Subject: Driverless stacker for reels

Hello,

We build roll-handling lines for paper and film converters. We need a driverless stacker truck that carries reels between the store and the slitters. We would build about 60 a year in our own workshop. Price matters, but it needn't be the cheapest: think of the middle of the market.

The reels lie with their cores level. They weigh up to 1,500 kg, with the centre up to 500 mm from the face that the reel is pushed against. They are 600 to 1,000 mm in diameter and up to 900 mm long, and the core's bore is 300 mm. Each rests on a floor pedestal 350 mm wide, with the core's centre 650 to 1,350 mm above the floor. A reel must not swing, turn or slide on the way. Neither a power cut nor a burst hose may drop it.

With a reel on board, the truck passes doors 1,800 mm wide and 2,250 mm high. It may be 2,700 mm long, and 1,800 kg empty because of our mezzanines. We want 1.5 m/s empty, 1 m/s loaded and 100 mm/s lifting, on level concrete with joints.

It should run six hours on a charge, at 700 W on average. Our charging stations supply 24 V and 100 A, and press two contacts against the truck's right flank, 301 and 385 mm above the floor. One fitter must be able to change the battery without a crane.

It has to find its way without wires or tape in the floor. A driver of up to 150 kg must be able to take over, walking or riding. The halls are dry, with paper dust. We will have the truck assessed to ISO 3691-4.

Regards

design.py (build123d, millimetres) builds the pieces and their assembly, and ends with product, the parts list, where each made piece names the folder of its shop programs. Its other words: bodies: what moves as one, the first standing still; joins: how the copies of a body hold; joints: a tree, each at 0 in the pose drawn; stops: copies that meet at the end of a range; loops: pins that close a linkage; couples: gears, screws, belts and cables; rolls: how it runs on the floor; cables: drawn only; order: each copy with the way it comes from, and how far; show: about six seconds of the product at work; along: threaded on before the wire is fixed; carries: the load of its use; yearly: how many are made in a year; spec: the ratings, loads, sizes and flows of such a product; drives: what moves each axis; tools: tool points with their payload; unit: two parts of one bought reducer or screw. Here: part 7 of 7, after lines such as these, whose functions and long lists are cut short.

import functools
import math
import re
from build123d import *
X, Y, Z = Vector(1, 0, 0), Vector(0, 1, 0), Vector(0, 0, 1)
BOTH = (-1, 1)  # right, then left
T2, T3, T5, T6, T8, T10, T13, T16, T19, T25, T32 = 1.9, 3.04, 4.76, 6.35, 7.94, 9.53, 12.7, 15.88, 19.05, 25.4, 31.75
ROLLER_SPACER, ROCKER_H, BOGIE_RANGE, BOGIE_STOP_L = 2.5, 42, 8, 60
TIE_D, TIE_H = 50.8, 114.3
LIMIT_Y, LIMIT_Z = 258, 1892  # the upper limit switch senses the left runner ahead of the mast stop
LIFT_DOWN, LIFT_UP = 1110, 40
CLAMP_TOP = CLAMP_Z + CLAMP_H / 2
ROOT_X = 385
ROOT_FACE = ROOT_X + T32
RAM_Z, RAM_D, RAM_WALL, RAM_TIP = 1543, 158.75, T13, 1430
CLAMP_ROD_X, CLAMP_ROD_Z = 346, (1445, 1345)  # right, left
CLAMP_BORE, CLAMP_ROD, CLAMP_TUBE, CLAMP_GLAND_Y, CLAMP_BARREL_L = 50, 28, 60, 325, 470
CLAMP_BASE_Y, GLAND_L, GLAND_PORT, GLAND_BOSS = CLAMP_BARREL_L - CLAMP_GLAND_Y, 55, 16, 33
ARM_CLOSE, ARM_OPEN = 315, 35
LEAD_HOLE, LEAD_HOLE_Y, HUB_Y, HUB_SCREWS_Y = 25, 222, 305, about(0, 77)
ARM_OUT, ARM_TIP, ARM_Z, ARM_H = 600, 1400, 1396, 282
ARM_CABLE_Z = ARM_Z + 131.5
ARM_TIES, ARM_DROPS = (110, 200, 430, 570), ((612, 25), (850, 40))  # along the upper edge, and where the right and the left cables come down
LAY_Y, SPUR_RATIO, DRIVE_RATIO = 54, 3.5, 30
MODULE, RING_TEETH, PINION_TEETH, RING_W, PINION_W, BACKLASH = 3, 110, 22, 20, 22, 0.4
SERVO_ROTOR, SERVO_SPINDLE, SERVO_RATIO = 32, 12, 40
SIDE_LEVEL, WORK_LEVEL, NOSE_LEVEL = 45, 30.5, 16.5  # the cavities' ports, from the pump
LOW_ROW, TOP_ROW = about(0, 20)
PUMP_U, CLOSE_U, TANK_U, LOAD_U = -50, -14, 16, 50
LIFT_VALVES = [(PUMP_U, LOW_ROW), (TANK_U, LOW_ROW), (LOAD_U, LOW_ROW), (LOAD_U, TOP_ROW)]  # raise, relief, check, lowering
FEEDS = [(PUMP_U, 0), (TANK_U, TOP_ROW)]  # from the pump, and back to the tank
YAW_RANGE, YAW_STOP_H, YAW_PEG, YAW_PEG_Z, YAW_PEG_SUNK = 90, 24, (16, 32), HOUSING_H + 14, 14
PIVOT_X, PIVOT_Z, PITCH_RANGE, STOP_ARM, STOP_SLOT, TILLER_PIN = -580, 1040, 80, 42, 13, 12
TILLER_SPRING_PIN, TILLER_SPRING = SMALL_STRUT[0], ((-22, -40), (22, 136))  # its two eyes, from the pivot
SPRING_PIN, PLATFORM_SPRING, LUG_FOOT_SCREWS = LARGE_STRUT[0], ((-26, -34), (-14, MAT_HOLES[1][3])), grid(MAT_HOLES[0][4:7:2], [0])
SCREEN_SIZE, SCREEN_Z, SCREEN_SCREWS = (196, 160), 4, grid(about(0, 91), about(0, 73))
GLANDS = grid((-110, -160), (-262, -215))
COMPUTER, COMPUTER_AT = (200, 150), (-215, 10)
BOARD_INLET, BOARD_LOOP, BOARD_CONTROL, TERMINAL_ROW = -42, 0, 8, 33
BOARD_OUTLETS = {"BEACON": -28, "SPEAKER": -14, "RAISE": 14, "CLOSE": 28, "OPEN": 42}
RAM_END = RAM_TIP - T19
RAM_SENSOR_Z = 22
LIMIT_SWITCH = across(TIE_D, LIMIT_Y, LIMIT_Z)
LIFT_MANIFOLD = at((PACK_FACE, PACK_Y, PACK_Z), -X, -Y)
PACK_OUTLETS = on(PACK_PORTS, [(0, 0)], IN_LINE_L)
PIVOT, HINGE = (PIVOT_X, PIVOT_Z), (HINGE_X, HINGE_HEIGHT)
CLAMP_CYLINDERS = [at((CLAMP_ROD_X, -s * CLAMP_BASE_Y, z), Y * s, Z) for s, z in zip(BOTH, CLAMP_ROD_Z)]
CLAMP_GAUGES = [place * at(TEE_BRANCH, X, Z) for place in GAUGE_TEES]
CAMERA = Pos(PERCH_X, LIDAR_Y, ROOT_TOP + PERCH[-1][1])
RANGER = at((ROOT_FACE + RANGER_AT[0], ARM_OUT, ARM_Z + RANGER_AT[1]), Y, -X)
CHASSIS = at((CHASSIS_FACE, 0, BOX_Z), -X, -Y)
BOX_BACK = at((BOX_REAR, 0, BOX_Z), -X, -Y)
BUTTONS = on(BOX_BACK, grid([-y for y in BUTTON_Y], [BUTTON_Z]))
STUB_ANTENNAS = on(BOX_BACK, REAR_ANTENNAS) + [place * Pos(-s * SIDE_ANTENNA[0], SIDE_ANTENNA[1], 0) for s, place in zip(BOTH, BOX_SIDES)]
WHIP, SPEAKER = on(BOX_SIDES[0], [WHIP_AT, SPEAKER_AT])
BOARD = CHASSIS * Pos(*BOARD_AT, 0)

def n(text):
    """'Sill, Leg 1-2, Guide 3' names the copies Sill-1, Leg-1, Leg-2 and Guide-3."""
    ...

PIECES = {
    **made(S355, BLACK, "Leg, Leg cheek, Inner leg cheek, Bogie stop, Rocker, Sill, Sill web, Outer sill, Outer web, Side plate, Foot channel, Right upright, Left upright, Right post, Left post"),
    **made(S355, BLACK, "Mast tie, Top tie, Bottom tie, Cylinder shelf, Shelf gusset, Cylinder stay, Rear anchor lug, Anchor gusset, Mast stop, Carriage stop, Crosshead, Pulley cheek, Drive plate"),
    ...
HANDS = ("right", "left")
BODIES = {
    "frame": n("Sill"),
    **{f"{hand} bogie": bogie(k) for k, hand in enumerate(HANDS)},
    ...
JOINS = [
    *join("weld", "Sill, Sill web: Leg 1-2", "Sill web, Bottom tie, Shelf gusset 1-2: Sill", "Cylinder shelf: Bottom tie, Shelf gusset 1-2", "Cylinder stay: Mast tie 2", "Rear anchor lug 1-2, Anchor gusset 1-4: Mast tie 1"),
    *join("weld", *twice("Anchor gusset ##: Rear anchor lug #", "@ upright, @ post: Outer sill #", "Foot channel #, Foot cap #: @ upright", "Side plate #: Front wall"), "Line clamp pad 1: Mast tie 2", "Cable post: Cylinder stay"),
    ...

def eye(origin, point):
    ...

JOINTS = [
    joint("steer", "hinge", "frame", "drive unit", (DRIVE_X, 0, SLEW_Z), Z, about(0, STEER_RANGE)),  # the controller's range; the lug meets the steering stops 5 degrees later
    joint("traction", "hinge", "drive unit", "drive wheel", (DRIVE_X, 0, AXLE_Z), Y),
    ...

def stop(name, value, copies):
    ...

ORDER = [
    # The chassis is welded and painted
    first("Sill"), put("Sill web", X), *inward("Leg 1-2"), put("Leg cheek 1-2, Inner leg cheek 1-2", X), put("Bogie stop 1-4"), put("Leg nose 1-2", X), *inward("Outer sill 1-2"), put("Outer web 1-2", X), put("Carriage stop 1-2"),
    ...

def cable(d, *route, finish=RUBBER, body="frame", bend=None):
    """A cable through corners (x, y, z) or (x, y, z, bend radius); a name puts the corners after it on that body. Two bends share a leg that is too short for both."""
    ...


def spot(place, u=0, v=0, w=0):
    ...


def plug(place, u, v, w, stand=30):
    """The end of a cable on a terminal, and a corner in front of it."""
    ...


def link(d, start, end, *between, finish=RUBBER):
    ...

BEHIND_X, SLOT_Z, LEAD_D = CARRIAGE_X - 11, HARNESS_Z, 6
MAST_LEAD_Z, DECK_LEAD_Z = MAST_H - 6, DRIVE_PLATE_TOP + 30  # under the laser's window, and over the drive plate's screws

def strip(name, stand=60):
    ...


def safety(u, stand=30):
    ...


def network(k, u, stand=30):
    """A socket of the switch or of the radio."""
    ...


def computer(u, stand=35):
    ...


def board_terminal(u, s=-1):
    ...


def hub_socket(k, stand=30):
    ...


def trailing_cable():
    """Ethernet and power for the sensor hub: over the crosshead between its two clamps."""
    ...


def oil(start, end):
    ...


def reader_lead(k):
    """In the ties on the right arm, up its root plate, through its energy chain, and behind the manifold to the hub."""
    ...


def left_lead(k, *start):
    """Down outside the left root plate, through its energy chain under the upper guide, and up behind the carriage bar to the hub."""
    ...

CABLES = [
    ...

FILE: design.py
    cable(4, spot(LIMIT_SWITCH, 0, 20, 30), spot(LIMIT_SWITCH, 0, 50, 30), (TIE_D + 3, 215, LIMIT_Z + 50), (TIE_D + 3, 215, LIMIT_Z - 10), (TIE_D + 3, -262, LIMIT_Z - 10), (TIE_D + 3, -262, MAST_LEAD_Z), (20, -363, MAST_LEAD_Z), (20, -363, 1490), (GLANDS[3][0] + 4, GLANDS[3][1], 1480), (GLANDS[3][0] + 4, GLANDS[3][1], 1590), *safety(27, 50)[::-1]),
    trailing_cable(),
    # On the clamp
    *[reader_lead(k) for k in (0, 1)],
    left_lead(0, spot(RANGER, 0, -40, 14), spot(RANGER, 0, -75, 14), (ROOT_FACE + ARM_DROPS[1][0], ARM_OUT + 6.2, ARM_Z - 43), (ROOT_FACE + ARM_DROPS[1][0], ARM_OUT + 6.2, ARM_CABLE_Z), (ROOT_FACE + 60, ARM_OUT + 6.2, ARM_CABLE_Z), (ROOT_FACE + 6, 650, ARM_CABLE_Z + 25), (ROOT_FACE + 6, 650, CLAMP_TOP - 10), (ROOT_FACE, 715, CLAMP_TOP - 10), (ROOT_FACE - 15, 715, CLAMP_TOP - 105)),
    *[left_lead(k + 1, start, (300, start.Y, start.Z), (300, 830 + 7 * k, CLAMP_TOP + 55), (400, 830 + 7 * k, CLAMP_TOP + 40), (400, 790 + 7 * k, CLAMP_TOP - 110)) for k, start in enumerate((spot(CAMERA, -68, 0, -20), spot(CAMERA, -28, 0, T6 + 33)))],
    cable(4, (RAM_END - 45, 0, RAM_Z + RAM_SENSOR_Z), (ROOT_X + 100, 0, RAM_Z), (BEHIND_X + 4, 0, RAM_Z), (BEHIND_X + 4, 60, RAM_Z + 60), (BEHIND_X + 4, 100, 1850), *hub_socket(6, 50)[::-1], body="carriage"),
    *[cable(4, *plug(place, 0, 0, 52, 16), (BEHIND_X + 20, 130, 1850 + 6 * k), *hub_socket((7, 10)[k], 66)[::-1], body="carriage") for k, place in enumerate(CLAMP_GAUGES)],
    *[cable(4, spot(place, CLAMP_TUBE / 2, 0, 14), spot(place, CLAMP_TUBE / 2 + 16, 0, 14), (ROOT_X - 3, -s * CLAMP_BASE_Y, place.position.Z + 62), (ROOT_X - 3, -s * 180, RAM_Z), (CLAMP_ROD_X, -s * LEAD_HOLE_Y, RAM_Z), (BEHIND_X + 15, -s * LEAD_HOLE_Y, RAM_Z), (BEHIND_X + 5, 195, RAM_Z + 30), (BEHIND_X + 5, 195, 1860), *hub_socket(8 + k, 60)[::-1], body="carriage") for k, (s, place) in enumerate(zip(BOTH, CLAMP_CYLINDERS))],
    # In the control box: supplies and the safety loops from the terminal strip
    link(9, strip("safety controller", 80), safety(-2, 36)),
    link(6, strip("computer", 50), computer(60), spot(CHASSIS, COMPUTER_AT[0] + 60, COMPUTER_AT[1] - 122, 86)),
    link(4, strip("screen"), plug(BOX_BACK, -30, SCREEN_Z, -38, -30)),
    link(4, strip("key switch"), plug(BUTTONS[0], 0, 0, -T2 - 46, -25)),
    link(4, strip("network switch", 30), network(0, -20, 24)),
    link(4, strip("radio"), network(1, -17, 46)),
    link(5, strip("valve board", 40), board_terminal(BOARD_INLET), spot(BOARD, BOARD_INLET, -TERMINAL_ROW - 28, 76)),
    # Buttons, data, and the valve board's control and supply loop
    *[link(4, plug(place, 0, 0, -T2 - 46, -25), safety(-27 + 4.5 * k)) for k, place in enumerate(BUTTONS[1:])],
    link(6, plug(BOX_BACK, 0, SCREEN_Z, -38, -30), computer(-60), spot(CHASSIS, COMPUTER_AT[0] - 60, COMPUTER_AT[1] - 122, 130)),
    *[link(5, start, computer(u), spot(CHASSIS, COMPUTER_AT[0] + u, COMPUTER_AT[1] - 122, 110)) for start, u in ((network(0, -10, 68), 20), (safety(7), -20))],
    link(5, network(0, -1), network(1, 17)),
    link(6, safety(21), board_terminal(BOARD_CONTROL, 1), spot(BOARD, BOARD_CONTROL, TERMINAL_ROW + 28, 110)),
    link(5, safety(14, 40), board_terminal(BOARD_LOOP), spot(BOARD, BOARD_LOOP, -TERMINAL_ROW - 28, 120)),
    link(3, (spot(SPEAKER), spot(SPEAKER, w=-30)), board_terminal(BOARD_OUTLETS["SPEAKER"]), spot(BOARD, BOARD_OUTLETS["SPEAKER"], -TERMINAL_ROW - 28, 60)),

    *[link(3, plug(place, 0, 0, -12, -25), network(1, -10 + 5 * k, 80)) for k, place in enumerate([*STUB_ANTENNAS, WHIP])],
]

product = {
    "name": "Driverless stacker with a side clamp and a central ram",
    "yearly": 60,
    "pieces": PIECES,
    "bodies": BODIES,
    "joins": JOINS,
    "joints": JOINTS,
    "stops": [
        stop("lift", -LIFT_DOWN, "Carriage runner, Carriage stop"), stop("lift", LIFT_UP, "Mast roller 2, Mast stop"),
        stop("crosshead", -LIFT_DOWN / 2, "Lift cylinder rod, Lift cylinder barrel"), stop("crosshead", LIFT_UP / 2, "Lift cylinder rod, Lift cylinder barrel"),
        *[stop(f"{hand} arm", end, f"Clamp cylinder rod {k + 1}, Clamp cylinder barrel {k + 1}") for k, hand in enumerate(HANDS) for end in (-ARM_OPEN, ARM_CLOSE)],
        *[stop(f"{hand} bogie", s * BOGIE_RANGE, f"Rocker {2 * k + 1}, Bogie stop {2 * k + 1}") for k, hand in enumerate(HANDS) for s in BOTH],
        *[stop("tiller yaw", s * YAW_RANGE, "Yaw peg, Tiller housing") for s in BOTH],
        stop("tiller pitch", 0, "Tiller pin 2, Tiller cheek"), stop("tiller pitch", PITCH_RANGE, "Tiller pin 2, Tiller cheek"),
        stop("platform", 0, "Platform arm, Bracket back"), stop("platform", 90, "Platform arm, Platform stop"),
        stop("door", 0, "Door, Door stop"), stop("door", 180, "Hinge door leaf, Hinge frame leaf"),
    ],
    "loops": [
        {"between": ["tiller strut rod", "tiller post"], "at": list(eye(PIVOT, TILLER_SPRING[0])), "axis": list(Y)},
        {"between": ["platform strut rod", "frame"], "at": list(eye(HINGE, PLATFORM_SPRING[0])), "axis": list(Y)},
    ],
    "couples": [
        {"follows": "crosshead", "drive": "lift", "ratio": 0.5, "cable": True},  # it is the crosshead that drives: its two chains lift the carriage twice as far
        {"follows": "steering pinion", "drive": "steer", "ratio": -RING_TEETH / PINION_TEETH, "between": n("Steering pinion, Ring gear")},
        {"follows": "steering rotor", "drive": "steering pinion", "ratio": SERVO_RATIO, "between": n("Steering servo rotor, Steering output shaft"), "unit": True},
        {"follows": "lay shaft", "drive": "traction", "ratio": DRIVE_RATIO / SPUR_RATIO, "between": n("Drive lay shaft, Drive wheel shaft"), "unit": True},
        {"follows": "traction rotor", "drive": "lay shaft", "ratio": -SPUR_RATIO, "between": n("Traction motor rotor, Drive lay shaft"), "unit": True},
    ],
    "rolls": {
        "along": list(X),
        "wheels": [["traction", "Drive wheel-1"], *[[f"load roller {k}", f"Load roller-{k}"] for k in (1, 2, 3, 4)], *[[f"{hand} castor wheel", f"Castor wheel-{k + 1}"] for k, hand in enumerate(HANDS)]],
        "driven_by": "traction",
    },
    "drives": [
        {"joint": "traction", "by": n("Traction motor stator, Traction motor rotor"), "rated": 170, "peak": 400, "speed": 750, "brake": True},
        {"joint": "steer", "by": n("Steering servo motor, Steering servo rotor"), "rated": 200, "peak": 500, "speed": 45},
        # Rated at the carriage, which gets half the cylinder's force; the peak is where the lift relief valve opens. It has no brake: shut poppet valves hold the load
        {"joint": "lift", "by": n("Lift cylinder barrel, Lift cylinder rod"), "rated": 22000, "peak": 23800, "speed": 100, "brake": True},
        # One pair of valves works both cylinders, and the flow divider keeps them in step; the peak is the cylinder's pull at 150 bar. They have no brakes: a pilot check valve locks each port
        *[{"joint": f"{hand} arm", "by": n(f"Clamp cylinder barrel {k + 1}, Clamp cylinder rod {k + 1}"), "rated": 10000, "peak": 20000, "speed": 40, "brake": True} for k, hand in enumerate(HANDS)],
    ],
    "tools": [{"on": "Ram-1", "at": [ROOT_FACE + 500, 0, RAM_Z], "payload_kg": 1500}],
    "cables": CABLES,
    "order": ORDER,
    "show": [
        {"move": {"lift": -900}, "seconds": 1.2},
        {"move": {"traction": 300}, "seconds": 1},
        {"move": {"right arm": 220, "left arm": 220}, "seconds": 0.8},
        {"move": {"lift": 0, "traction": 0}, "seconds": 1.4},
        {"move": {"steer": 80, "tiller yaw": 50}, "seconds": 0.7},
        {"move": {"steer": 0, "tiller yaw": 0, "right arm": 0, "left arm": 0}, "seconds": 0.9},
    ],
    "carries": [{"on": ["Ram-1"], "newtons": 14700}],
    "spec": {
        "grams": 1620000,
        "volts": 24, "watts": 700, "run_hours": 6,
        "flows": [  # pump to raise valve, raise valve to check valve, check valve to the lift hose, and the relief and lowering valves to the tank
            oil(spot(LIFT_MANIFOLD, *FEEDS[0], -20), spot(LIFT_MANIFOLD, PUMP_U, LOW_ROW + 8, SIDE_LEVEL)),
            oil(spot(LIFT_MANIFOLD, *LIFT_VALVES[0], NOSE_LEVEL), spot(LIFT_MANIFOLD, *LIFT_VALVES[2], NOSE_LEVEL)),
            oil(spot(LIFT_MANIFOLD, LOAD_U, 0, SIDE_LEVEL), spot(PACK_OUTLETS[0], w=25)),
            oil(spot(LIFT_MANIFOLD, TANK_U, 0, SIDE_LEVEL), spot(LIFT_MANIFOLD, *FEEDS[1], -20)),
            oil(spot(LIFT_MANIFOLD, *LIFT_VALVES[3], NOSE_LEVEL), spot(LIFT_MANIFOLD, *FEEDS[1], -20)),
        ],
    },
}
